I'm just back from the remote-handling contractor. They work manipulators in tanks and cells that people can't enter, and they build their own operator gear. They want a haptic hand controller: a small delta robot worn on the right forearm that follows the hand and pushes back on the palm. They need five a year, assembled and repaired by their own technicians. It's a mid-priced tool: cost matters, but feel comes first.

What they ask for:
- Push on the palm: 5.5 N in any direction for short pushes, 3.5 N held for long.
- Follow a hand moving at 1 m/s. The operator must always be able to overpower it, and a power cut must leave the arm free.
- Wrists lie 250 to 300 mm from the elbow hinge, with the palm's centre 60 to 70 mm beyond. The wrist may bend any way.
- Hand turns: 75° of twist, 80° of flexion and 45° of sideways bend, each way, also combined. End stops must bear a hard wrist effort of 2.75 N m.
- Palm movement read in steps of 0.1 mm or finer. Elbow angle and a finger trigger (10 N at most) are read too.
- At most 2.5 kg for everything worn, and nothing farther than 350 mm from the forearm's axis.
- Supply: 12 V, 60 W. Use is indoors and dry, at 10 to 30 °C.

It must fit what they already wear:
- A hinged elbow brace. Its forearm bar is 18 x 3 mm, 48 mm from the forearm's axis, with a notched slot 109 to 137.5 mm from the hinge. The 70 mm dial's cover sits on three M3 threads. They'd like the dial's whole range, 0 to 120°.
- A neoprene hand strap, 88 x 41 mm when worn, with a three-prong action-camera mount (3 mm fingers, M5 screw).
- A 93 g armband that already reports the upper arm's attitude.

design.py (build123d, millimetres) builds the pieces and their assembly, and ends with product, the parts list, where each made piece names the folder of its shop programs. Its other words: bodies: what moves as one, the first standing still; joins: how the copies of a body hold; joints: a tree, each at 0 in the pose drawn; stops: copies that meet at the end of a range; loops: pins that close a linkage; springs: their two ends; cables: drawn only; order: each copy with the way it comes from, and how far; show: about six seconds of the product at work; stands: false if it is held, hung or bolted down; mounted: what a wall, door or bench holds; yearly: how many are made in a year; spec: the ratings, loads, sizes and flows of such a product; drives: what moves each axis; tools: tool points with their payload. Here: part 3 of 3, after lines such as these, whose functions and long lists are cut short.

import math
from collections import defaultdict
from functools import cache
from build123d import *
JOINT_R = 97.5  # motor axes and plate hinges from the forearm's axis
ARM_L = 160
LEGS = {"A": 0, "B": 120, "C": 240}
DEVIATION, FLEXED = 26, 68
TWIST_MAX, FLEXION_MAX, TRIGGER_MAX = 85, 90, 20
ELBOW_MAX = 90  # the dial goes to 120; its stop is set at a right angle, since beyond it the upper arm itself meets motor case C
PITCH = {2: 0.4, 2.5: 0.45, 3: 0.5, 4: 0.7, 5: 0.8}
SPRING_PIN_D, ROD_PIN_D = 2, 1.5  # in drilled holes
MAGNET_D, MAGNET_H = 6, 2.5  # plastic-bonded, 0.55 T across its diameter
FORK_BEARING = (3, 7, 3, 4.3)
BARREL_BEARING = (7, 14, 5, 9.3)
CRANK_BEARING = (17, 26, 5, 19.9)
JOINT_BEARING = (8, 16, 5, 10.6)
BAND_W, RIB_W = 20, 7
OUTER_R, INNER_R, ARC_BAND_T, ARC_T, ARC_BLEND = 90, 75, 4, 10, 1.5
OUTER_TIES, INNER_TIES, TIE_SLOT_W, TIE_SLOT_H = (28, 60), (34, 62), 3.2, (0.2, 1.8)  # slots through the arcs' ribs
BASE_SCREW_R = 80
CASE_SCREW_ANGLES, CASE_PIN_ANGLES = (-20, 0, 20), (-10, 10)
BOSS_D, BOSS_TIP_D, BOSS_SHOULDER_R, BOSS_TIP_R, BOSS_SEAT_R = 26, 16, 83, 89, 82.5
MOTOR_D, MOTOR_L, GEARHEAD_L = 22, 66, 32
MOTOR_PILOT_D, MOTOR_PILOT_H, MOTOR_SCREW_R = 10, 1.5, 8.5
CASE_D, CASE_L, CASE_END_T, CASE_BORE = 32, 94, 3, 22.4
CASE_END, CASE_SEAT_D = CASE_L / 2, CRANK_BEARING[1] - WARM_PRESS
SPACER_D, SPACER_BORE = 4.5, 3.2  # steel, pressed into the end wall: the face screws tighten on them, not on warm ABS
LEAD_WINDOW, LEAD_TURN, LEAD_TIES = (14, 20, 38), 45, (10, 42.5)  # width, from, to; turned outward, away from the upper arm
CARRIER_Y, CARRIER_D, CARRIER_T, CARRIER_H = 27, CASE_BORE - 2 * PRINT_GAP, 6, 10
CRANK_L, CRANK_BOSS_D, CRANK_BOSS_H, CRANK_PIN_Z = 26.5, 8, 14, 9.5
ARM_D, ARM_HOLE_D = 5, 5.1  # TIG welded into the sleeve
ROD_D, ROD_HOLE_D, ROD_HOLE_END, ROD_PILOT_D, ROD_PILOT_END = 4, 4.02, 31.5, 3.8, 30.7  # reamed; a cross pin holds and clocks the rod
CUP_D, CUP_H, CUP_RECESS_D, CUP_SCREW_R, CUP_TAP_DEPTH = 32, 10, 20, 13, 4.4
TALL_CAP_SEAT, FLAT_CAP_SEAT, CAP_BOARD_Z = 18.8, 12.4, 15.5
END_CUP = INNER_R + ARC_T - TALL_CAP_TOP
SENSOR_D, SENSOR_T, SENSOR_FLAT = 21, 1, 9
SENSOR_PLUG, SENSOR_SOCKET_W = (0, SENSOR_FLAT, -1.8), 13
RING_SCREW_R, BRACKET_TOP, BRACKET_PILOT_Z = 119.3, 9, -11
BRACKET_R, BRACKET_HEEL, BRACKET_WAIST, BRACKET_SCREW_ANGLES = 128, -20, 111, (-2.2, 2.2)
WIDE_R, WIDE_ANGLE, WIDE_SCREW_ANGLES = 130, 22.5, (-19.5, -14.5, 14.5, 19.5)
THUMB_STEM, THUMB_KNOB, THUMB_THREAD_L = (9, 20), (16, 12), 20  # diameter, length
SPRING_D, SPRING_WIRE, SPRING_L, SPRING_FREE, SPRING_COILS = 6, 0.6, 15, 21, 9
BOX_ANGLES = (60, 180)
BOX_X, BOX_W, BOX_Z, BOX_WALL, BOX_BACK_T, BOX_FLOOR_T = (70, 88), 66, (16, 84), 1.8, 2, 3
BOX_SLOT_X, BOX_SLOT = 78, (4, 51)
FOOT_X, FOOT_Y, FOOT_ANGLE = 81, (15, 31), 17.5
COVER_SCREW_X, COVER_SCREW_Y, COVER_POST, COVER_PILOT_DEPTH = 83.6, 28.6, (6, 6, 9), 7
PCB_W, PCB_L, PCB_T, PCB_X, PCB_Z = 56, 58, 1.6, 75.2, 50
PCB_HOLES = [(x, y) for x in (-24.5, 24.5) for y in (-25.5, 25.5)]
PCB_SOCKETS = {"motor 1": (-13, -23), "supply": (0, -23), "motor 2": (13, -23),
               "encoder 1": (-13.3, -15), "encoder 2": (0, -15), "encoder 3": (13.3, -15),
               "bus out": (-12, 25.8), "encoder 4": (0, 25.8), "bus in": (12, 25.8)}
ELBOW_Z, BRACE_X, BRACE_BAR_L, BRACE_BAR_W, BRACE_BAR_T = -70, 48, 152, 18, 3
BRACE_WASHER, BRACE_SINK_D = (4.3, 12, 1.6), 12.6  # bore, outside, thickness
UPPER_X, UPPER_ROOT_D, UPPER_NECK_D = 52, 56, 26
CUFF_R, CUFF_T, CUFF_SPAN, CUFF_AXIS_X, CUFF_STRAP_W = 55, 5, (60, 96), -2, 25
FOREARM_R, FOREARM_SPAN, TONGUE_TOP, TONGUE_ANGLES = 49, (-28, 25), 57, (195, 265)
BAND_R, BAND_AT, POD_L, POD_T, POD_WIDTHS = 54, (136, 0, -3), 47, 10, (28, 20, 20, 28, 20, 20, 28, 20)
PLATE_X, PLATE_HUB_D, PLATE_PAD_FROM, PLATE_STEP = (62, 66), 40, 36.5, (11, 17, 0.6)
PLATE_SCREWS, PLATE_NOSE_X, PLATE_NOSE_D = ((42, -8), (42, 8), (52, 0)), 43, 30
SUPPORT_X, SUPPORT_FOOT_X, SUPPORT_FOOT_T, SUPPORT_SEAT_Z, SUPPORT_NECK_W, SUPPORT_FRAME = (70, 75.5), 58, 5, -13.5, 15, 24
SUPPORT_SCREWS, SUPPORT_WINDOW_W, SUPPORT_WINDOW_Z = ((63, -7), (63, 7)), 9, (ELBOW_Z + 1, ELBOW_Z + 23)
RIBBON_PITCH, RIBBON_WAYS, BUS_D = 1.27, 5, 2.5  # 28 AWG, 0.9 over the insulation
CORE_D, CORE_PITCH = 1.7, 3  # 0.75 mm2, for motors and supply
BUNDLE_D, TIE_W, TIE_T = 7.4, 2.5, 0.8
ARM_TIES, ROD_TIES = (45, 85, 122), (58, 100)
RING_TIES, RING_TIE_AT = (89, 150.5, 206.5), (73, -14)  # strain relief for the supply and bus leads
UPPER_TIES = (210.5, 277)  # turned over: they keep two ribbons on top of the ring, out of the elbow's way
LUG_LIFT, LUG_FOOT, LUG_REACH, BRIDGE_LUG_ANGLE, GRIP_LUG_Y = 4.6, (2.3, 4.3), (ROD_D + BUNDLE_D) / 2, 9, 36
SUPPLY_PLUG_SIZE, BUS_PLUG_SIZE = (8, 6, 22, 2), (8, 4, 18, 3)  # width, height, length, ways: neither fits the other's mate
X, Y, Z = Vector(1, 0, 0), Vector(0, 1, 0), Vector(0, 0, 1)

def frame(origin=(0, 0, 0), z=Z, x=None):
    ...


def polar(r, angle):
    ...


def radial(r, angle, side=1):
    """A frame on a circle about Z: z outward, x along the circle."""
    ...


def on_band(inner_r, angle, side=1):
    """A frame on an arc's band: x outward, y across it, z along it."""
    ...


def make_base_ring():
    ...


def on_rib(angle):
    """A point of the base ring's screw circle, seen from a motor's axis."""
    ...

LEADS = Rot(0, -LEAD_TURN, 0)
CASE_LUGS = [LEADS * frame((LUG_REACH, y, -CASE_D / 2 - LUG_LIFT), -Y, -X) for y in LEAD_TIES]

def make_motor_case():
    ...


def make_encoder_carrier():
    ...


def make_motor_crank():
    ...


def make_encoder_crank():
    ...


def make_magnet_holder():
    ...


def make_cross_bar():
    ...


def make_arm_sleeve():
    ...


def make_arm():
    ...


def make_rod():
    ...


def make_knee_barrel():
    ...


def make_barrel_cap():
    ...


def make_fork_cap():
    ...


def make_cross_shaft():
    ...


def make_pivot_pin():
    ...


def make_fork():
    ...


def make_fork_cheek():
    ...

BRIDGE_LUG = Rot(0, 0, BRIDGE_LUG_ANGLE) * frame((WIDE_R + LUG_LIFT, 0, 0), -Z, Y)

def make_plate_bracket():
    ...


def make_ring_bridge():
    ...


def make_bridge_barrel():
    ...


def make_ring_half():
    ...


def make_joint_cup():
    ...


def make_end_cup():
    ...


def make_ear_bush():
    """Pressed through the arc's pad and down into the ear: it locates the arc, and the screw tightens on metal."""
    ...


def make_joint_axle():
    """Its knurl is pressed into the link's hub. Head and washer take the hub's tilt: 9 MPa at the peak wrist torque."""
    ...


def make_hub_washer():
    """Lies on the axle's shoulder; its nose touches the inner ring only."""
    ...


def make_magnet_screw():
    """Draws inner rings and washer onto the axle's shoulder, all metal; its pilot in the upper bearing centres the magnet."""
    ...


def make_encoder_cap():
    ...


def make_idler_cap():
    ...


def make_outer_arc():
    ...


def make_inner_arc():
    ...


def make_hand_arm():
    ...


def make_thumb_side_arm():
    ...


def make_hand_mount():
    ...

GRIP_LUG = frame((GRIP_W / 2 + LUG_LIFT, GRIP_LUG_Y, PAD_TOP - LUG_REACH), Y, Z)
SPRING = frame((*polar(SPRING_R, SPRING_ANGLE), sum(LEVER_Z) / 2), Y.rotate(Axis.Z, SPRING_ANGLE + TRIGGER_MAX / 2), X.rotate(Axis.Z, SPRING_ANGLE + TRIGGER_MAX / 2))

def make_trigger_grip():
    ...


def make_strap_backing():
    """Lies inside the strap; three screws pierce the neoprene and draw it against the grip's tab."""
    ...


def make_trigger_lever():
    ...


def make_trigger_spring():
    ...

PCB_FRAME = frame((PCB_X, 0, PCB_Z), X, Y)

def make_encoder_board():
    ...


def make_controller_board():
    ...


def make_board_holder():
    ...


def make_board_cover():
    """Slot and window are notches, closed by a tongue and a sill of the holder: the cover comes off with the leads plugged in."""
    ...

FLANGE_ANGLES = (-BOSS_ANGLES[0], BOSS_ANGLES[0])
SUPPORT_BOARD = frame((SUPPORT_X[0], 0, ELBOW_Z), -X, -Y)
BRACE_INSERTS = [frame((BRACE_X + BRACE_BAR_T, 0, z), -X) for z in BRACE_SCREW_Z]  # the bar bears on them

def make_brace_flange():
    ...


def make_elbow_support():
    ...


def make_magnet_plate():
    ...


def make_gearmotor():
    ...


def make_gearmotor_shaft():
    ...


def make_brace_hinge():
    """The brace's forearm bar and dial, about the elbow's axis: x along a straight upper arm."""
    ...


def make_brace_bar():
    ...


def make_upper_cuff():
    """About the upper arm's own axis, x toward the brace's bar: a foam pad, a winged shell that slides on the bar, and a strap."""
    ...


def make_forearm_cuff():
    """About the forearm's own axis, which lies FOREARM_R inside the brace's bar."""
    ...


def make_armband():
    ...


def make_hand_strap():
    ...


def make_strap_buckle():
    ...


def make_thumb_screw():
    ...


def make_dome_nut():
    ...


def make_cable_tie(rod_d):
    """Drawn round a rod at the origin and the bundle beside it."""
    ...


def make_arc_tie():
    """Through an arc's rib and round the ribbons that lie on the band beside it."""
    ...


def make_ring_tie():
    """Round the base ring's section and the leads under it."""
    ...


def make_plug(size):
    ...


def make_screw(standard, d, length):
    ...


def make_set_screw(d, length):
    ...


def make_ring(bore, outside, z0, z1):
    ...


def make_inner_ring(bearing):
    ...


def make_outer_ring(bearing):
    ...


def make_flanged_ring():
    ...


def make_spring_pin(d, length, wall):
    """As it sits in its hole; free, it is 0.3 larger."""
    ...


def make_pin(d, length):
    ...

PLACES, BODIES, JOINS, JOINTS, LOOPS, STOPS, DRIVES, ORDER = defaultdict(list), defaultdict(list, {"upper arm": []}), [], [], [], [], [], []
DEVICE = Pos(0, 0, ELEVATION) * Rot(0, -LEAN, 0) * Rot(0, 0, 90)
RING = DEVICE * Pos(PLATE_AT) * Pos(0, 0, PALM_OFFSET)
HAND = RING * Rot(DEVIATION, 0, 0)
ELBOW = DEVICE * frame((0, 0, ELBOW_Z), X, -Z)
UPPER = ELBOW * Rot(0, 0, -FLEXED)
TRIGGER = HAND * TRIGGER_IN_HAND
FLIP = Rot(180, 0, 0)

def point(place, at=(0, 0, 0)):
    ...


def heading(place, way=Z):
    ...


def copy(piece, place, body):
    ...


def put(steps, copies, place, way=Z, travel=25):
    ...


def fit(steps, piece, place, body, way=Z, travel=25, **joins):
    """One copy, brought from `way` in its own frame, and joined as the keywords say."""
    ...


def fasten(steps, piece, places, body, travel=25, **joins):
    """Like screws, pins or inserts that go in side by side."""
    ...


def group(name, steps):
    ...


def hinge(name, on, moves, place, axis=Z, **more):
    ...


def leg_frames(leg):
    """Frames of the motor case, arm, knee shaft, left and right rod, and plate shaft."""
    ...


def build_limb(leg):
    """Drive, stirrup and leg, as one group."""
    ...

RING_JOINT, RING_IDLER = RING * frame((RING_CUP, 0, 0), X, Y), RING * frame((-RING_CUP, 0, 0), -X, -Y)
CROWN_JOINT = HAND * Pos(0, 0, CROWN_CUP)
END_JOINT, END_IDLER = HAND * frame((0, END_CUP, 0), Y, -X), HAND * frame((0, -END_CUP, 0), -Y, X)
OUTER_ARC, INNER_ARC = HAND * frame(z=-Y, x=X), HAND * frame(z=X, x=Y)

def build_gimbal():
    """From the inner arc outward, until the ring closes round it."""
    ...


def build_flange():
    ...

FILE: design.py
def build_brace():
    unit = [copy("Brace hinge", ELBOW, "base"), copy("Forearm cuff", DEVICE * Pos(BRACE_X - FOREARM_R, 0, 0), "base"),
            copy("Brace bar", UPPER, "upper arm"), copy("Upper cuff", UPPER * frame((0, 0, CUFF_AXIS_X), X, Z), "upper arm")]
    steps = [{"put": unit}]
    plate = fit(steps, "Magnet plate", UPPER, "upper arm")
    fasten(steps, "Plate screw", [UPPER * Pos(x, y, PLATE_X[1]) for x, y in PLATE_SCREWS], "upper arm")
    fit(steps, "Magnet", UPPER * Pos(0, 0, PLATE_X[1] - MAGNET_H), "upper arm", glue=plate)
    # The dial's lock holds the elbow only while the device is put on; in use it is open, and the wearer's arm holds it
    hinge("elbow", "upper arm", "base", ELBOW * Pos(0, 0, UPPER_X), Z, range=[-FLEXED, ELBOW_MAX - FLEXED], holds_by=["Brace hinge-1", "Brace bar-1"])
    STOPS.extend({"joint": "elbow", "at": end - FLEXED, "between": ["Brace bar-1", "Brace hinge-1"]} for end in (0, ELBOW_MAX))
    return group("brace", steps)


def build_board_case(angle):
    place, steps = DEVICE * Rot(0, 0, angle), []
    holder = fit(steps, "Board holder", place, "base")
    fasten(steps, "Insert M3", [place * frame((*polar(BASE_SCREW_R, a), RIB_W / 2), -Z) for a in (-FOOT_ANGLE, FOOT_ANGLE)], "base", press=holder)
    steps.append({"put": [copy("Controller board", place * PCB_FRAME, "base")], "path": [heading(place, move) for move in (4 * X, 3 * Z, 25 * X)]})  # in over the sill
    fasten(steps, "Board screw", [place * PCB_FRAME * Pos(x, y, PCB_T) for x, y in PCB_HOLES], "base")
    fit(steps, "Board cover", place, "base", X)
    fasten(steps, "Cover screw", [place * frame((COVER_SCREW_X, y, BOX_Z[0]), -Z) for y in (-COVER_SCREW_Y, COVER_SCREW_Y)], "base")
    return group(f"board case {angle}", steps)


SUPPLY_PLUG = DEVICE * frame((-80, 56, -50), (0, -0.7, -0.7), X)
BUS_PLUG = DEVICE * frame((-96, -58, -32), (0, 1, 0.1), X)
RING_TIE_PLACES = [*[DEVICE * Rot(0, 0, a) for a in RING_TIES], *[DEVICE * Rot(0, 0, a) * FLIP for a in UPPER_TIES]]
OUTER_TIE_PLACES = [OUTER_ARC * on_band(OUTER_R, a, -1) for a in OUTER_TIES]
INNER_TIE_PLACES = [INNER_ARC * on_band(INNER_R, a) for a in INNER_TIES]
CASE_TIES = {leg: leg_frames(leg)[0] * CASE_LUGS[0 if leg == "C" else 1] for leg in LEGS}  # on the side of its board case


def build_device():
    steps = []
    fit(steps, "Base ring", DEVICE, "base")
    steps.append({"put": build_flange(), "path": [heading(DEVICE, -10 * X), heading(DEVICE, -140 * Z)]})  # up through the ring, then out onto its bore
    for angle in FLANGE_ANGLES:
        fit(steps, "Screw M4x20", DEVICE * radial(BOSS_SEAT_R, angle), "base")
    put(steps, build_brace(), DEVICE, -Z, 200)
    seats = [DEVICE * place * Pos(0, 0, BRACE_BAR_T) for place in BRACE_INSERTS]
    fasten(steps, "Brace washer", seats, "base")
    fasten(steps, "Brace screw", [seat * Pos(0, 0, BRACE_WASHER[2]) for seat in seats], "base")
    for leg, angle in LEGS.items():  # each limb clasps both rings; the first takes the hand end onto its bridge
        case_at = leg_frames(leg)[0]
        case, limb = build_limb(leg)
        put(steps, limb, case_at, X, 60)
        fasten(steps, "Spring pin 2x20", [case_at * Pos(*on_rib(a), -BAND_W / 2) for a in CASE_PIN_ANGLES], "base", 30, press=case)
        steps.append({"put": [copy("Screw M3x12", case_at * Pos(*on_rib(a), RIB_W / 2), "base") for a in CASE_SCREW_ANGLES],
                      "path": [heading(case_at, move) for move in (40 * Z, -120 * Y)]})
        if leg == "A":
            put(steps, build_gimbal(), RING, -X, 60)
        angles = WIDE_SCREW_ANGLES if leg == "A" else BRACKET_SCREW_ANGLES
        fasten(steps, "Bracket screw", [RING * Pos(*polar(RING_SCREW_R, angle + a), RIB_W / 2) for a in angles], "ring")
    for angle in BOX_ANGLES:
        place = DEVICE * Rot(0, 0, angle)
        put(steps, build_board_case(angle), place)
        fasten(steps, "Screw M3x12", [place * frame((*polar(BASE_SCREW_R, a), -RIB_W / 2), -Z) for a in (-FOOT_ANGLE, FOOT_ANGLE)], "base")
    _, arm_at, _, rods_at, _ = leg_frames("A")
    for piece, places, body, on in (("Arm tie", [arm_at * Pos(0, 0, z) for z in ARM_TIES], "arm A", "Arm-1"),
                                    ("Rod tie", [rods_at[1] * Pos(0, 0, z) for z in ROD_TIES], "rod A2", "Rod-2"),
                                    ("Ring tie", RING_TIE_PLACES, "base", "Base ring-1"),
                                    ("Arc tie", OUTER_TIE_PLACES, "outer arc", "Outer arc-1"),
                                    ("Arc tie", INNER_TIE_PLACES, "inner arc", "Inner arc-1"),
                                    ("Rod tie", [RING * BRIDGE_LUG], "ring", "Ring bridge-1"),
                                    ("Rod tie", [TRIGGER * GRIP_LUG], "hand", "Trigger grip-1"),
                                    *[("Rod tie", [CASE_TIES[leg]], "base", f"Motor case-{k}") for k, leg in enumerate(LEGS, 1)]):
        steps.append({"put": (ties := [copy(piece, place, body) for place in places]), "in_place": "tied"})
        JOINS.extend([tie, on, "tie"] for tie in ties)
    fit(steps, "Supply plug", SUPPLY_PLUG, "base")
    fit(steps, "Bus plug", BUS_PLUG, "base")
    fit(steps, "Armband", UPPER * frame(BAND_AT, X, Z), "upper arm", travel=60)
    ORDER.extend(steps)


build_device()

# ---------------------------------------------------------------- harness
# 12 V, 5 A: the bench supply, whose latching stop button and fuse cut this rail, stands apart and ends at the supply plug. Two leads
#   run on to the boards. There a 2 A fuse, which this supply can open, and a diode against reversal come first; a 15 V suppressor
#   behind them takes what the motors feed back when the hand drives them.
# 3.3 V, 0.15 A: a step-down converter on each controller feeds its microcontroller, its bus transceiver and four encoders.
# Motors: DRV8245 bridges (32 A, over the motor's 11.8 A at stall). Resistors set each to chop at 2.4 A whatever the firmware does;
#   the firmware keeps the mean under the motor's 1.65 A, and opens the bridges on their fault line or when the bus falls silent.
#   If it hangs, a watchdog chip resets the microcontroller, which puts the bridges to sleep and frees the bus. There are no brakes or fans.
# Plugs, of which none fits another kind's socket: supply XT30 (15 A), motors JST VH (10 A), encoders PicoBlade, bus JST GH in and out.
# Controller at 60 deg: motor A; encoders of drive A, elbow, trigger (the free loop) and deviation (top slot, along leg A).
# Controller at 180 deg: motors B and C; encoders of drive B (top slot), drive C, twist and flexion (both along leg A).
# RS-485 chains the two controllers and ends at the bus plug, for the computer; a suppressor array at each bus socket takes static discharges.
# The four encoders of a controller share clock and data, and each has a pull-up on the data line. The armband has its own cell and radio.
# Each ribbon is tied on both sides of a gimbal joint, with a free loop between that is longer than the joint's whole range asks.
# Nothing runs under motor case C, where the upper arm comes to lie.

GREY, RED = "#d4d4da plastic", "#b0283c plastic"
BOXES = [DEVICE * Rot(0, 0, angle) for angle in BOX_ANGLES]


def cable(d, finish, *stations):
    """Stations are (body, frame, point), followed by the way where it is given."""
    points = [Vector(point(place, at)) for _, place, at, *_ in stations]
    through = []
    for k, (body, place, _, *way) in enumerate(stations):
        before, here, after = points[max(k - 1, 0)], points[k], points[min(k + 1, len(points) - 1)]
        smooth = sum(((b - a).normalized() for a, b in ((before, here), (here, after)) if (b - a).length), Vector())
        through.append([body, [round(v, 2) for v in here], [round(v, 3) for v in (Vector(heading(place, way[0])) if way else smooth).normalized()]])
    return {"d": d, "finish": finish, "through": through}


def cores(d, pitch, finishes, stations):
    """Cores side by side; at each end they lie along x of that station's frame, and elsewhere as a vector after the way says."""
    middle, rows = cable(d, None, *stations)["through"], []
    across = Vector(heading(stations[0][1], X))
    for k, (body, at, way) in enumerate(middle):
        for lie in [X] if k == len(middle) - 1 else stations[k][4:]:
            held = Vector(heading(stations[k][1], lie))
            across = held if held.dot(across) > 0 else -held
        across = (across - Vector(way) * across.dot(Vector(way))).normalized()
        rows.append([[body, [round(v, 2) for v in Vector(at) + across * pitch * (n - (len(finishes) - 1) / 2)], way] for n in range(len(finishes))])
    return [{"d": d, "finish": finish, "through": list(through)} for finish, through in zip(finishes, zip(*rows))]


def two_cores(*stations):
    return cores(CORE_D, CORE_PITCH, (RED, GREY), stations)


def ribbon(*stations):
    """With a red edge."""
    return cores(RIBBON_PITCH, RIBBON_PITCH, (RED, *[GREY] * (RIBBON_WAYS - 1)), stations)


def back(stations):
    return [(body, place, at, *[-Vector(v) for v in way]) for body, place, at, *way in stations[::-1]]


def round_base(*spots):
    """Stations by radius, angle and height."""
    return [("base", DEVICE, (*polar(r, angle), z)) for r, angle, z in spots]


def through_tie(k, up=0):
    r, z = RING_TIE_AT
    return [("base", RING_TIE_PLACES[k], (r + 0.6, 0, z + up))]


def from_window(box, socket, out=0):
    """Out of a socket behind a case's window, and down over the base ring."""
    x, y = PCB_SOCKETS[socket]
    place, reach = BOXES[box] * PCB_FRAME, BOX_X[1] - PCB_X
    return [("base", place, (x, y, PCB_T + 4), Z), ("base", place, (x, y, reach + out), Z), ("base", place, (x, y - 12, reach + out + 12), -Y)]


def from_slot(box, socket="encoder 4"):
    x, y = PCB_SOCKETS[socket]
    return [("base", BOXES[box] * PCB_FRAME, (x, up, BOX_SLOT_X - PCB_X), Y) for up in (y + 3, BOX_Z[1] - PCB_Z)]


def down_case(box, socket):
    """A bus lead, out of the slot and down the nearer side of its board case."""
    side = math.copysign(1, PCB_SOCKETS[socket][0])
    flank = [("base", BOXES[box], (BOX_SLOT_X, side * (BOX_W / 2 + 3), z), -Z) for z in (78, 30)]
    return [*from_slot(box, socket), ("base", BOXES[box], (BOX_SLOT_X, side * 24, 95), side * Y), *flank]


def into_case(leg, end, beside):
    """Along a motor case's flank, through its tie, and in at the window."""
    place, way, flank = leg_frames(leg)[0] * LEADS, Y if leg == "C" else -Y, -CASE_D / 2 - LUG_LIFT + beside
    tie = LEAD_TIES[0 if leg == "C" else 1]
    return [*[("base", place, (0, tie - before * way.Y, flank), way, X) for before in (10, 0)], ("base", place, (0, end[1], -CASE_D / 2 + 4), Z), ("base", place, end, Z)]


def from_cap(body, place):
    """Out of an encoder's socket, through the window in its cap."""
    z = CAP_BOARD_Z - SENSOR_PLUG[2]
    return [(body, place, (0, SENSOR_FLAT, z), Y), (body, place, (0, CUP_D / 2, z), Y)]

def strand(layer):
    """One of the three ribbons that are stacked and tied along leg A, from the bridge to the cross bar, with free loops over plate hinge and knee."""
    _, arm_at, knee_at, rods_at, _ = leg_frames("A")
    u = (layer - 1) * RIBBON_PITCH
    rod_x, arm_x = LUG_REACH + u, (ARM_D + BUNDLE_D) / 2 + u
    loop = [("ring", RING, (WIDE_R + 14, 28, u - 13), X - Z / 2), ("rod A2", rods_at[1], (rod_x + 47, 0, 122), -Z, Y),
            *[("rod A2", rods_at[1], (rod_x + out, 0, 109 - u), -X) for out in (34, 9)]]
    return [("ring", RING * BRIDGE_LUG, (LUG_REACH, u, 0), Z, X), *loop,
            *[("rod A2", rods_at[1], (rod_x, 0, z), -Z, Y) for z in ROD_TIES[::-1]], ("knee shaft A", knee_at, (26 + u, 20, 8)),
            ("arm A", arm_at, (22 + u, 6, ARM_L - 6)), *[("arm A", arm_at, (arm_x, 0, z), -Z, Y) for z in ARM_TIES[::-1]]]


def along_arc(body, ties, layer):
    """Flat on an arc's band beside the rib, through its two ties."""
    at = (TIE_SLOT_H[0] + TIE_T + (layer + 0.5) * RIBBON_PITCH, (RIB_W + BAND_W) / 4, 0)
    return [(body, tie, at, -Z, Y) for tie in ties]


def to_bridge(layer):
    """Down the outer arc, and in a loop over the deviation joint."""
    loop = [("outer arc", HAND, (98, 12, 33)), ("outer arc", HAND, (111, 23, 40)), ("ring", RING, (126, 14, 54)), ("ring", RING, (136, 24, 38))]
    return [*along_arc("outer arc", OUTER_TIE_PLACES[::-1], layer), *[(body, place, (x + 2 * layer, y, z + 2 * layer)) for body, place, (x, y, z) in loop]]


def off_stirrup(side, layer=0):
    """Beside leg A's cross bar and past its crank, to cross to the base near the drive's axis."""
    arm_at, out = leg_frames("A")[1], 2 * layer
    return [("arm A", arm_at, (12 + out, side * 12, CRANK_L + 4)), ("arm A", arm_at, (15 + out, side * 46, CRANK_L - 3)),
            ("base", DEVICE, (JOINT_R + 8 + out, side * (74 + out), 12))]


def over_case_c(layer):
    """From leg A onto the top of the base ring, and along it past motor case C."""
    out, up = 3 * layer, 2 * layer
    return [*off_stirrup(-1, layer), *round_base((104 + out, -50, 16 + up), (82, -66, 18 + up)),
            *through_tie(4, 1 - up), *round_base((74, -101, 14 + up), (74, -120, 14 + up), (74, -138, 14 + up)), *through_tie(3, 1 - up),
            *round_base((83, -154, 12 + up), (102 + out, -157, 16 + up))]


MOTOR_TAGS, CASE_SOCKET = (0, CASE_END_T - CASE_END + MOTOR_L + 2, -1), (0, CARRIER_Y + CARRIER_H + SENSOR_PLUG[2], -SENSOR_FLAT)
MOTOR_LEADS, CASE_RIBBON = (MOTOR_TAGS, -1.2), (CASE_SOCKET, 1.2)
CABLES = [
    *two_cores(*from_window(0, "motor 1"), *round_base((103, 46, -4), (116, 35, -17)), *into_case("A", *MOTOR_LEADS)),
    *two_cores(*from_window(1, "motor 1"), *round_base((103, 166, -4), (116, 155, -17)), *into_case("B", *MOTOR_LEADS)),
    *two_cores(*from_window(1, "motor 2"), *round_base((104, 194, -4), (116, 208, -16), (119, 222, -17)), *into_case("C", *MOTOR_LEADS)),
    *ribbon(*from_window(0, "encoder 1", 4), *round_base((110, 46, 0), (120, 36, -12)), *into_case("A", *CASE_RIBBON)),
    *ribbon(*from_slot(1), ("base", BOXES[1], (BOX_SLOT_X + 3, -12, 100), -Y), ("base", BOXES[1], (84, -32, 97)), ("base", BOXES[1], (88, -39, 74), -Z),
            *round_base((101, 160, 30), (112, 160, 0), (121, 154, -12)), *into_case("B", *CASE_RIBBON)),
    *ribbon(*from_window(1, "encoder 3", 4), *round_base((110, 194, 0), (121, 207, -12), (118, 222, -14)), *into_case("C", *CASE_RIBBON)),
    *ribbon(*from_window(0, "encoder 2", 4), *round_base((103, 55, -8), (95, 44, -30), (88, 22, -34), (81, 4, -42)),
            ("base", DEVICE, (SUPPORT_X[1], 0, SUPPORT_WINDOW_Z[1] - 6)), ("base", DEVICE * SUPPORT_BOARD, SENSOR_PLUG, -Y)),
    *ribbon(*from_cap("ring", RING_JOINT), ("ring", RING, (WIDE_R - 6, 8, 27)), ("ring", RING, (WIDE_R + 1, 21, 21)), *strand(0),
            *off_stirrup(1), *round_base((117, 46, 32), (106, 52, 60), (99, 57, 84)), ("base", BOXES[0], (BOX_SLOT_X + 10, -1, 95), -X), *back(from_slot(0))),
    *ribbon(*from_cap("outer arc", CROWN_JOINT), ("outer arc", CROWN_JOINT, (9, 26, 17)), ("outer arc", CROWN_JOINT, (24, 19, 13)), *to_bridge(0), *strand(1),
            *over_case_c(0), *round_base((112, -170, 23)), *back(from_window(1, "encoder 2", 8)[:2])),
    *ribbon(*from_cap("inner arc", END_JOINT), ("inner arc", HAND, (6, END_CUP + 18, 27)), *along_arc("inner arc", INNER_TIE_PLACES, 0),
            ("inner arc", HAND, (12, 30, 82)), ("inner arc", HAND, (15, 33, 102)), ("inner arc", HAND, (20, 27, 120)),
            ("outer arc", HAND, (27, 15, 119)), ("outer arc", HAND, (32, 9, 100)), *to_bridge(1), *strand(2),
            *over_case_c(1), *round_base((118, -175, 26)), *back(from_window(1, "encoder 1", 10)[:2])),
    *ribbon(*from_cap("hand", TRIGGER), ("hand", TRIGGER * GRIP_LUG, (LUG_REACH, 0, 0), Z, X), ("hand", HAND, (-30, -32, -16)), ("hand", HAND, (-30, -18, -38)),
            ("hand", HAND, (-27, 14, -52)), ("ring", RING, (-16, 66, -52)), ("ring", RING, (-10, 118, -40)),
            *round_base((131, 94, 222), (172, 93, 196), (200, 93, 140), (203, 93, 85), (170, 88, 38), (132, 74, 36)), *back(from_window(0, "encoder 3")[:2])),
    *two_cores(*from_window(0, "supply"), *round_base((99, 64, -10), (79, 78, -17)), *through_tie(0, 1.4), *round_base((79, 102, -21), (88, 120, -26), (97, 135, -36)),
               ("base", SUPPLY_PLUG, (0, 1, 0), Z)),
    *two_cores(*from_window(1, "supply"), *round_base((100, 176, -10), (80, 162, -17)), *through_tie(1, 1.4), *round_base((75, 140, -20), (86, 134, -32)),
               ("base", SUPPLY_PLUG, (0, -1, -8), Z), ("base", SUPPLY_PLUG, (0, -1, 0), Z)),
    cable(BUS_D, GREY, *down_case(0, "bus in"), *round_base((91, 81, 2), (88, 75, -14), (76, 77, -19)), *through_tie(0, -2.2), *round_base((71, 120, -17)),
          *through_tie(1, -2.2), *round_base((76, 163, -19), (88, 165, -14), (91, 159, 2)), *back(down_case(1, "bus out"))),
    cable(BUS_D, RED, *down_case(1, "bus in"), *round_base((91, 200, 2), (88, 193, -14), (76, 194, -18)), *through_tie(2),
          *round_base((77, 215, -20), (94, 219, -35), (120, 219, -32), (138, 229, -10), (146, 234, -24), (134, 226, -38)), ("base", BUS_PLUG, (0, 0, 0), Z)),
]


if __name__ == "__main__":
    assembly = Compound(children=[
        *[at * make_base_ring() for at in PLACES["Base ring"]],  # Base ring
        *[at * make_motor_case() for at in PLACES["Motor case"]],  # Motor case
        *[at * make_gearmotor() for at in PLACES["Gearmotor"]],  # Gearmotor
        *[at * make_gearmotor_shaft() for at in PLACES["Gearmotor shaft"]],  # Gearmotor shaft
        *[at * make_encoder_carrier() for at in PLACES["Encoder carrier"]],  # Encoder carrier
        *[at * make_encoder_crank() for at in PLACES["Encoder crank"]],  # Encoder crank
        *[at * make_motor_crank() for at in PLACES["Motor crank"]],  # Motor crank
        *[at * make_magnet_holder() for at in PLACES["Magnet holder"]],  # Magnet holder
        *[at * make_cross_bar() for at in PLACES["Cross bar"]],  # Cross bar
        *[at * make_arm_sleeve() for at in PLACES["Arm sleeve"]],  # Arm sleeve
        *[at * make_arm() for at in PLACES["Arm"]],  # Arm
        *[at * make_knee_barrel() for at in PLACES["Knee barrel"]],  # Knee barrel
        *[at * make_barrel_cap() for at in PLACES["Barrel cap"]],  # Barrel cap
        *[at * make_cross_shaft() for at in PLACES["Cross shaft"]],  # Cross shaft
        *[at * make_pivot_pin() for at in PLACES["Pivot pin"]],  # Pivot pin
        *[at * make_fork() for at in PLACES["Fork"]],  # Fork
        *[at * make_fork_cheek() for at in PLACES["Fork cheek"]],  # Fork cheek
        *[at * make_fork_cap() for at in PLACES["Fork cap"]],  # Fork cap
        *[at * make_rod() for at in PLACES["Rod"]],  # Rod
        *[at * make_plate_bracket() for at in PLACES["Plate bracket"]],  # Plate bracket
        *[at * make_ring_bridge() for at in PLACES["Ring bridge"]],  # Ring bridge
        *[at * make_bridge_barrel() for at in PLACES["Bridge barrel"]],  # Bridge barrel
        *[at * make_ring_half() for at in PLACES["Ring half"]],  # Ring half
        *[at * make_outer_arc() for at in PLACES["Outer arc"]],  # Outer arc
        *[at * make_inner_arc() for at in PLACES["Inner arc"]],  # Inner arc
        *[at * make_joint_cup() for at in PLACES["Joint cup"]],  # Joint cup
        *[at * make_end_cup() for at in PLACES["End cup"]],  # End cup
        *[at * make_ear_bush() for at in PLACES["Ear bush"]],  # Ear bush
        *[at * make_joint_axle() for at in PLACES["Joint axle"]],  # Joint axle
        *[at * make_hub_washer() for at in PLACES["Hub washer"]],  # Hub washer
        *[at * make_magnet_screw() for at in PLACES["Magnet screw"]],  # Magnet screw
        *[at * make_encoder_cap() for at in PLACES["Encoder cap"]],  # Encoder cap
        *[at * make_idler_cap() for at in PLACES["Idler cap"]],  # Idler cap
        *[at * make_hand_arm() for at in PLACES["Hand arm"]],  # Hand arm
        *[at * make_thumb_side_arm() for at in PLACES["Thumb side arm"]],  # Thumb side arm
        *[at * make_hand_mount() for at in PLACES["Hand mount"]],  # Hand mount
        *[at * make_hand_strap() for at in PLACES["Hand strap"]],  # Hand strap
        *[at * make_strap_buckle() for at in PLACES["Strap buckle"]],  # Strap buckle
        *[at * make_thumb_screw() for at in PLACES["Thumb screw"]],  # Thumb screw
        *[at * make_dome_nut() for at in PLACES["Dome nut"]],  # Dome nut
        *[at * make_trigger_grip() for at in PLACES["Trigger grip"]],  # Trigger grip
        *[at * make_strap_backing() for at in PLACES["Strap backing"]],  # Strap backing
        *[at * make_trigger_lever() for at in PLACES["Trigger lever"]],  # Trigger lever
        *[at * make_trigger_spring() for at in PLACES["Trigger spring"]],  # Trigger spring
        *[at * make_encoder_board() for at in PLACES["Encoder board"]],  # Encoder board
        *[at * make_controller_board() for at in PLACES["Controller board"]],  # Controller board
        *[at * make_board_holder() for at in PLACES["Board holder"]],  # Board holder
        *[at * make_board_cover() for at in PLACES["Board cover"]],  # Board cover
        *[at * make_brace_flange() for at in PLACES["Brace flange"]],  # Brace flange
        *[at * make_elbow_support() for at in PLACES["Elbow support"]],  # Elbow support
        *[at * make_magnet_plate() for at in PLACES["Magnet plate"]],  # Magnet plate
        *[at * make_brace_hinge() for at in PLACES["Brace hinge"]],  # Brace hinge
        *[at * make_brace_bar() for at in PLACES["Brace bar"]],  # Brace bar
        *[at * make_upper_cuff() for at in PLACES["Upper cuff"]],  # Upper cuff
        *[at * make_forearm_cuff() for at in PLACES["Forearm cuff"]],  # Forearm cuff
        *[at * make_armband() for at in PLACES["Armband"]],  # Armband
        *[at * make_ring_tie() for at in PLACES["Ring tie"]],  # Ring tie
        *[at * make_arc_tie() for at in PLACES["Arc tie"]],  # Arc tie
        *[at * make_inner_ring(FORK_BEARING) for at in PLACES["Fork bearing inner ring"]],  # Fork bearing inner ring
        *[at * make_outer_ring(FORK_BEARING) for at in PLACES["Fork bearing outer ring"]],  # Fork bearing outer ring
        *[at * make_inner_ring(BARREL_BEARING) for at in PLACES["Barrel bearing inner ring"]],  # Barrel bearing inner ring
        *[at * make_outer_ring(BARREL_BEARING) for at in PLACES["Barrel bearing outer ring"]],  # Barrel bearing outer ring
        *[at * make_inner_ring(CRANK_BEARING) for at in PLACES["Crank bearing inner ring"]],  # Crank bearing inner ring
        *[at * make_outer_ring(CRANK_BEARING) for at in PLACES["Crank bearing outer ring"]],  # Crank bearing outer ring
        *[at * make_inner_ring(JOINT_BEARING) for at in PLACES["Joint bearing inner ring"]],  # Joint bearing inner ring
        *[at * make_flanged_ring() for at in PLACES["Joint bearing outer ring"]],  # Joint bearing outer ring
        *[at * make_screw("ISO4762", 2, 6) for at in PLACES["Screw M2x6"]],  # Screw M2x6
        *[at * make_screw("ISO4762", 2, 12) for at in PLACES["Screw M2x12"]],  # Screw M2x12
        *[at * make_screw("ISO4762", 2.5, 8) for at in PLACES["Screw M2.5x8"]],  # Screw M2.5x8
        *[at * make_screw("ISO4762", 3, 6) for at in PLACES["Screw M3x6"]],  # Screw M3x6
        *[at * make_screw("ISO4762", 3, 12) for at in PLACES["Screw M3x12"]],  # Screw M3x12
        *[at * make_screw("ISO4762", 4, 20) for at in PLACES["Screw M4x20"]],  # Screw M4x20
        *[at * make_screw("ISO7380", 3, 14) for at in PLACES["Plate screw"]],  # Plate screw
        *[at * make_screw("ISO7380", 4, 10) for at in PLACES["Brace screw"]],  # Brace screw
        *[at * make_ring(*BRACE_WASHER[:2], 0, BRACE_WASHER[2]) for at in PLACES["Brace washer"]],  # Brace washer
        *[at * make_screw("ISO7045", 2, 4) for at in PLACES["Cap screw"]],  # Cap screw
        *[at * make_screw("TAPPING", 2.2, 6) for at in PLACES["Board screw"]],  # Board screw
        *[at * make_screw("TAPPING", 2.2, 6.5) for at in PLACES["Case screw"]],  # Case screw
        *[at * make_screw("TAPPING", 2.2, 9.5) for at in PLACES["Cover screw"]],  # Cover screw
        *[at * make_screw("TAPPING", 2.9, 9.5) for at in PLACES["Mount screw"]],  # Mount screw
        *[at * make_screw("TAPPING", 2.9, 13) for at in PLACES["Bracket screw"]],  # Bracket screw
        *[at * make_set_screw(2, 2) for at in PLACES["Set screw M2"]],  # Set screw M2
        *[at * make_set_screw(3, 4) for at in PLACES["Set screw M3"]],  # Set screw M3
        *[at * make_ring(3, 4, -4, 0) for at in PLACES["Insert M3"]],  # Insert M3
        *[at * make_ring(4, 5, -6, 0) for at in PLACES["Insert M4"]],  # Insert M4
        *[at * make_ring(SPACER_BORE, SPACER_D, 0, CASE_END_T) for at in PLACES["Spacer M3x3"]],  # Spacer M3x3
        *[at * make_pin(2, 6) for at in PLACES["Dowel 2x6"]],  # Dowel 2x6
        *[at * make_cable_tie(ARM_D) for at in PLACES["Arm tie"]],  # Arm tie
        *[at * make_cable_tie(ROD_D) for at in PLACES["Rod tie"]],  # Rod tie
        *[at * make_plug(SUPPLY_PLUG_SIZE) for at in PLACES["Supply plug"]],  # Supply plug
        *[at * make_plug(BUS_PLUG_SIZE) for at in PLACES["Bus plug"]],  # Bus plug
        *[at * make_spring_pin(ROD_PIN_D, 8, 0.3) for at in PLACES["Spring pin 1.5x8"]],  # Spring pin 1.5x8
        *[at * make_spring_pin(SPRING_PIN_D, 8, 0.4) for at in PLACES["Spring pin 2x8"]],  # Spring pin 2x8
        *[at * make_spring_pin(SPRING_PIN_D, 20, 0.2) for at in PLACES["Spring pin 2x20"]],  # Spring pin 2x20
        *[at * make_pin(MAGNET_D, MAGNET_H) for at in PLACES["Magnet"]],  # Magnet
    ])

# ---------------------------------------------------------------- product

BLACK, BRIGHT, STEEL = "black plastic", "aluminium", "stainless steel"
PRINTED = ("Base ring", "Motor case", "Encoder carrier", "Magnet holder", "Plate bracket", "Ring bridge", "Bridge barrel", "Ring half", "Outer arc", "Inner arc",
           "Hand arm", "Thumb side arm", "Hand mount", "Encoder cap", "Idler cap", "Trigger grip", "Trigger lever", "Board holder", "Board cover",
           "Brace flange", "Elbow support", "Magnet plate")
MADE = {**dict.fromkeys(PRINTED, ("ABS", BLACK)),
        **dict.fromkeys(("Motor crank", "Encoder crank", "Fork", "Fork cheek", "Cross shaft", "Joint cup", "End cup", "Ear bush", "Joint axle", "Hub washer"),
                        ("aluminium 6061-T6", BRIGHT)),
        **dict.fromkeys(("Barrel cap", "Fork cap"), ("aluminium 5052-H32", "#202022 anodised")),
        **dict.fromkeys(("Arm", "Arm sleeve"), ("stainless steel 304", STEEL)),
        **dict.fromkeys(("Cross bar", "Rod", "Pivot pin", "Magnet screw"), ("stainless steel 303", STEEL)),
        **dict.fromkeys(("Encoder board", "Controller board"), ("FR4", "green plastic")),
        "Knee barrel": ("aluminium 6061-T6", "#202022 anodised"),
        "Strap backing": ("aluminium 5052-H32", BRIGHT),
        "Trigger spring": ("spring steel", "steel")}
STANDARD = {"Screw M2x6": "ISO4762 M2x6", "Screw M2x12": "ISO4762 M2x12", "Screw M2.5x8": "ISO4762 M2.5x8", "Screw M3x6": "ISO4762 M3x6",
            "Screw M3x12": "ISO4762 M3x12", "Screw M4x20": "ISO4762 M4x20", "Brace screw": "ISO7380 M4x10", "Cap screw": "ISO7045 M2x4",
            "Board screw": "TAPPING 2.2x6", "Case screw": "TAPPING 2.2x6.5", "Cover screw": "TAPPING 2.2x9.5",
            "Mount screw": "TAPPING 2.9x9.5", "Bracket screw": "TAPPING 2.9x13",
            "Set screw M2": "ISO4026 M2x2", "Set screw M3": "ISO4026 M3x4", "Insert M3": "INSERT M3x4", "Insert M4": "INSERT M4x6",
            "Dowel 2x6": "ISO2338 2x6", "Dome nut": "DIN1587 M5",
            "Fork bearing inner ring": "BEARING 683", "Fork bearing outer ring": "BEARING 683",
            "Crank bearing inner ring": "BEARING 6803", "Crank bearing outer ring": "BEARING 6803"}
GEARMOTOR = "coreless DC gear motor 22 mm, 12 V 1.65 A, 83:1"
BRACE = "hinged elbow brace with range-of-motion dial and lock"


def thread(d, at, z0, z1, male=False):
    return {"male": male, "d": d, "pitch": PITCH[d], "from": [*at, z0], "to": [*at, z1]}


def unit(bought, material, finish, grams, **more):
    return {"bought": bought, "material": material, "finish": finish, "grams": grams, **more}


product = {
    "name": "Forearm-worn delta haptic interface",
    "yearly": 5,
    "pieces": {
        **{name: {"folder": name.lower().replace(" ", "_"), "material": material, "finish": finish} for name, (material, finish) in MADE.items()},
        **{name: {"bought": size, **({"finish": STEEL} if "screw" in name.lower() else {})} for name, size in STANDARD.items()},
        "Plate screw": {"bought": "ISO7380 M3x14", "finish": "blackened steel"},
        "Brace washer": unit("heavy washer DIN 7349 M4, captive on its screw", STEEL, STEEL, 1.2),
        "Spacer M3x3": unit("round spacer 4.5 x 3.2 x 3", STEEL, STEEL, 0.2),
        "Magnet": unit("plastic-bonded NdFeB magnet 6x2.5, diametric, Br 0.55 T", "steel", "blackened steel", 0.4),
        "Barrel bearing inner ring": unit("ball bearing 687ZZ 7x14x5", "steel", "steel", 0.9),
        "Barrel bearing outer ring": unit("ball bearing 687ZZ 7x14x5", "steel", "steel", 2),
        "Joint bearing inner ring": unit("flanged ball bearing F688ZZ 8x16x5", "steel", "steel", 1.2),
        "Joint bearing outer ring": unit("flanged ball bearing F688ZZ 8x16x5", "steel", "steel", 3),
        "Gearmotor": unit(GEARMOTOR, "steel", "steel", 128, threads=[thread(3, polar(MOTOR_SCREW_R, a), 0, -4.5) for a in (0, 120, 240)]),
        "Gearmotor shaft": unit(GEARMOTOR, "steel", "steel", 2),
        "Brace hinge": unit(BRACE, "aluminium", BLACK, 130),
        "Brace bar": unit(BRACE, "aluminium", BRIGHT, 38, threads=[thread(3, at, UPPER_X + BRACE_BAR_T, UPPER_X) for at in PLATE_SCREWS]),
        "Upper cuff": unit(BRACE, "foam", "black fabric", 94),
        "Forearm cuff": unit(BRACE, "foam", "black fabric", 94),
        "Armband": unit("Myo inertial armband, eight pods, with its own cell and radio", "TPE", BLACK, 93),
        "Hand strap": unit("action camera hand strap, neoprene", "fabric", "black fabric", 18),
        "Strap buckle": unit("three-prong base of the action camera hand strap", "PC", BLACK, 11),
        **{name: unit("cable tie 2.5 mm", "PA6", BLACK, 0.2, flexible=True) for name in ("Arm tie", "Rod tie", "Ring tie", "Arc tie")},
        "Supply plug": unit("keyed wire-to-wire plug, two ways, 10 A", "PA6", "#ece6d0 plastic", 2),
        "Bus plug": unit("keyed wire-to-wire signal plug, three ways", "PA6", "#ece6d0 plastic", 1),
        "Spring pin 1.5x8": unit("slotted spring pin ISO 8752 1.5x8", STEEL, STEEL, 0.07),
        "Spring pin 2x8": unit("slotted spring pin ISO 8752 2x8", STEEL, STEEL, 0.1),
        "Spring pin 2x20": unit("light slotted spring pin ISO 13337 2x20", STEEL, STEEL, 0.2),
        "Thumb screw": unit("long action camera thumb screw M5x20", "steel", BLACK, 7, threads=[thread(5, (0, 0), 0, -THUMB_THREAD_L, True)]),
    },
    "bodies": dict(BODIES),
    "joins": JOINS,
    "joints": JOINTS,
    "loops": LOOPS,
    "stops": STOPS,
    "drives": DRIVES,
    "springs": [{"copy": "Trigger spring-1", "from": ["hand", point(TRIGGER * SPRING, (0, 0, SPRING_L))], "to": ["trigger", point(TRIGGER * SPRING)]}],
    "tools": [{"on": "Hand mount-1", "at": point(HAND), "payload_kg": 0.56}],
    "cables": CABLES,
    "order": ORDER,
    "show": [
        {"move": {"drive A": 22, "drive B": 28, "drive C": 10, "deviation": -26}, "seconds": 1.2},
        {"move": {"drive A": 35, "drive B": 15, "drive C": 5, "flexion": -35, "twist": 25}, "seconds": 1.1},
        {"move": {"drive A": 8, "drive B": 35, "drive C": -2, "flexion": 30, "twist": -25, "deviation": -45, "elbow": 18}, "seconds": 1.3},
        {"move": {"trigger": TRIGGER_MAX}, "seconds": 0.5},
        {"move": {"drive A": -4, "drive B": 2, "drive C": -16, "flexion": 0, "twist": 0, "deviation": -26, "elbow": 8}, "seconds": 1.1},
        {"move": {"drive A": 0, "drive B": 0, "drive C": 0, "deviation": 0, "elbow": 0, "trigger": 0}, "seconds": 0.9},
    ],
    "stands": False,
    "mounted": ["Upper cuff-1", "Armband-1"],  # on the wearer's upper arm; the forearm cuff and hand strap are worn too, but move
    "spec": {"grams": 2224, "volts": 12, "watts": 60},
}
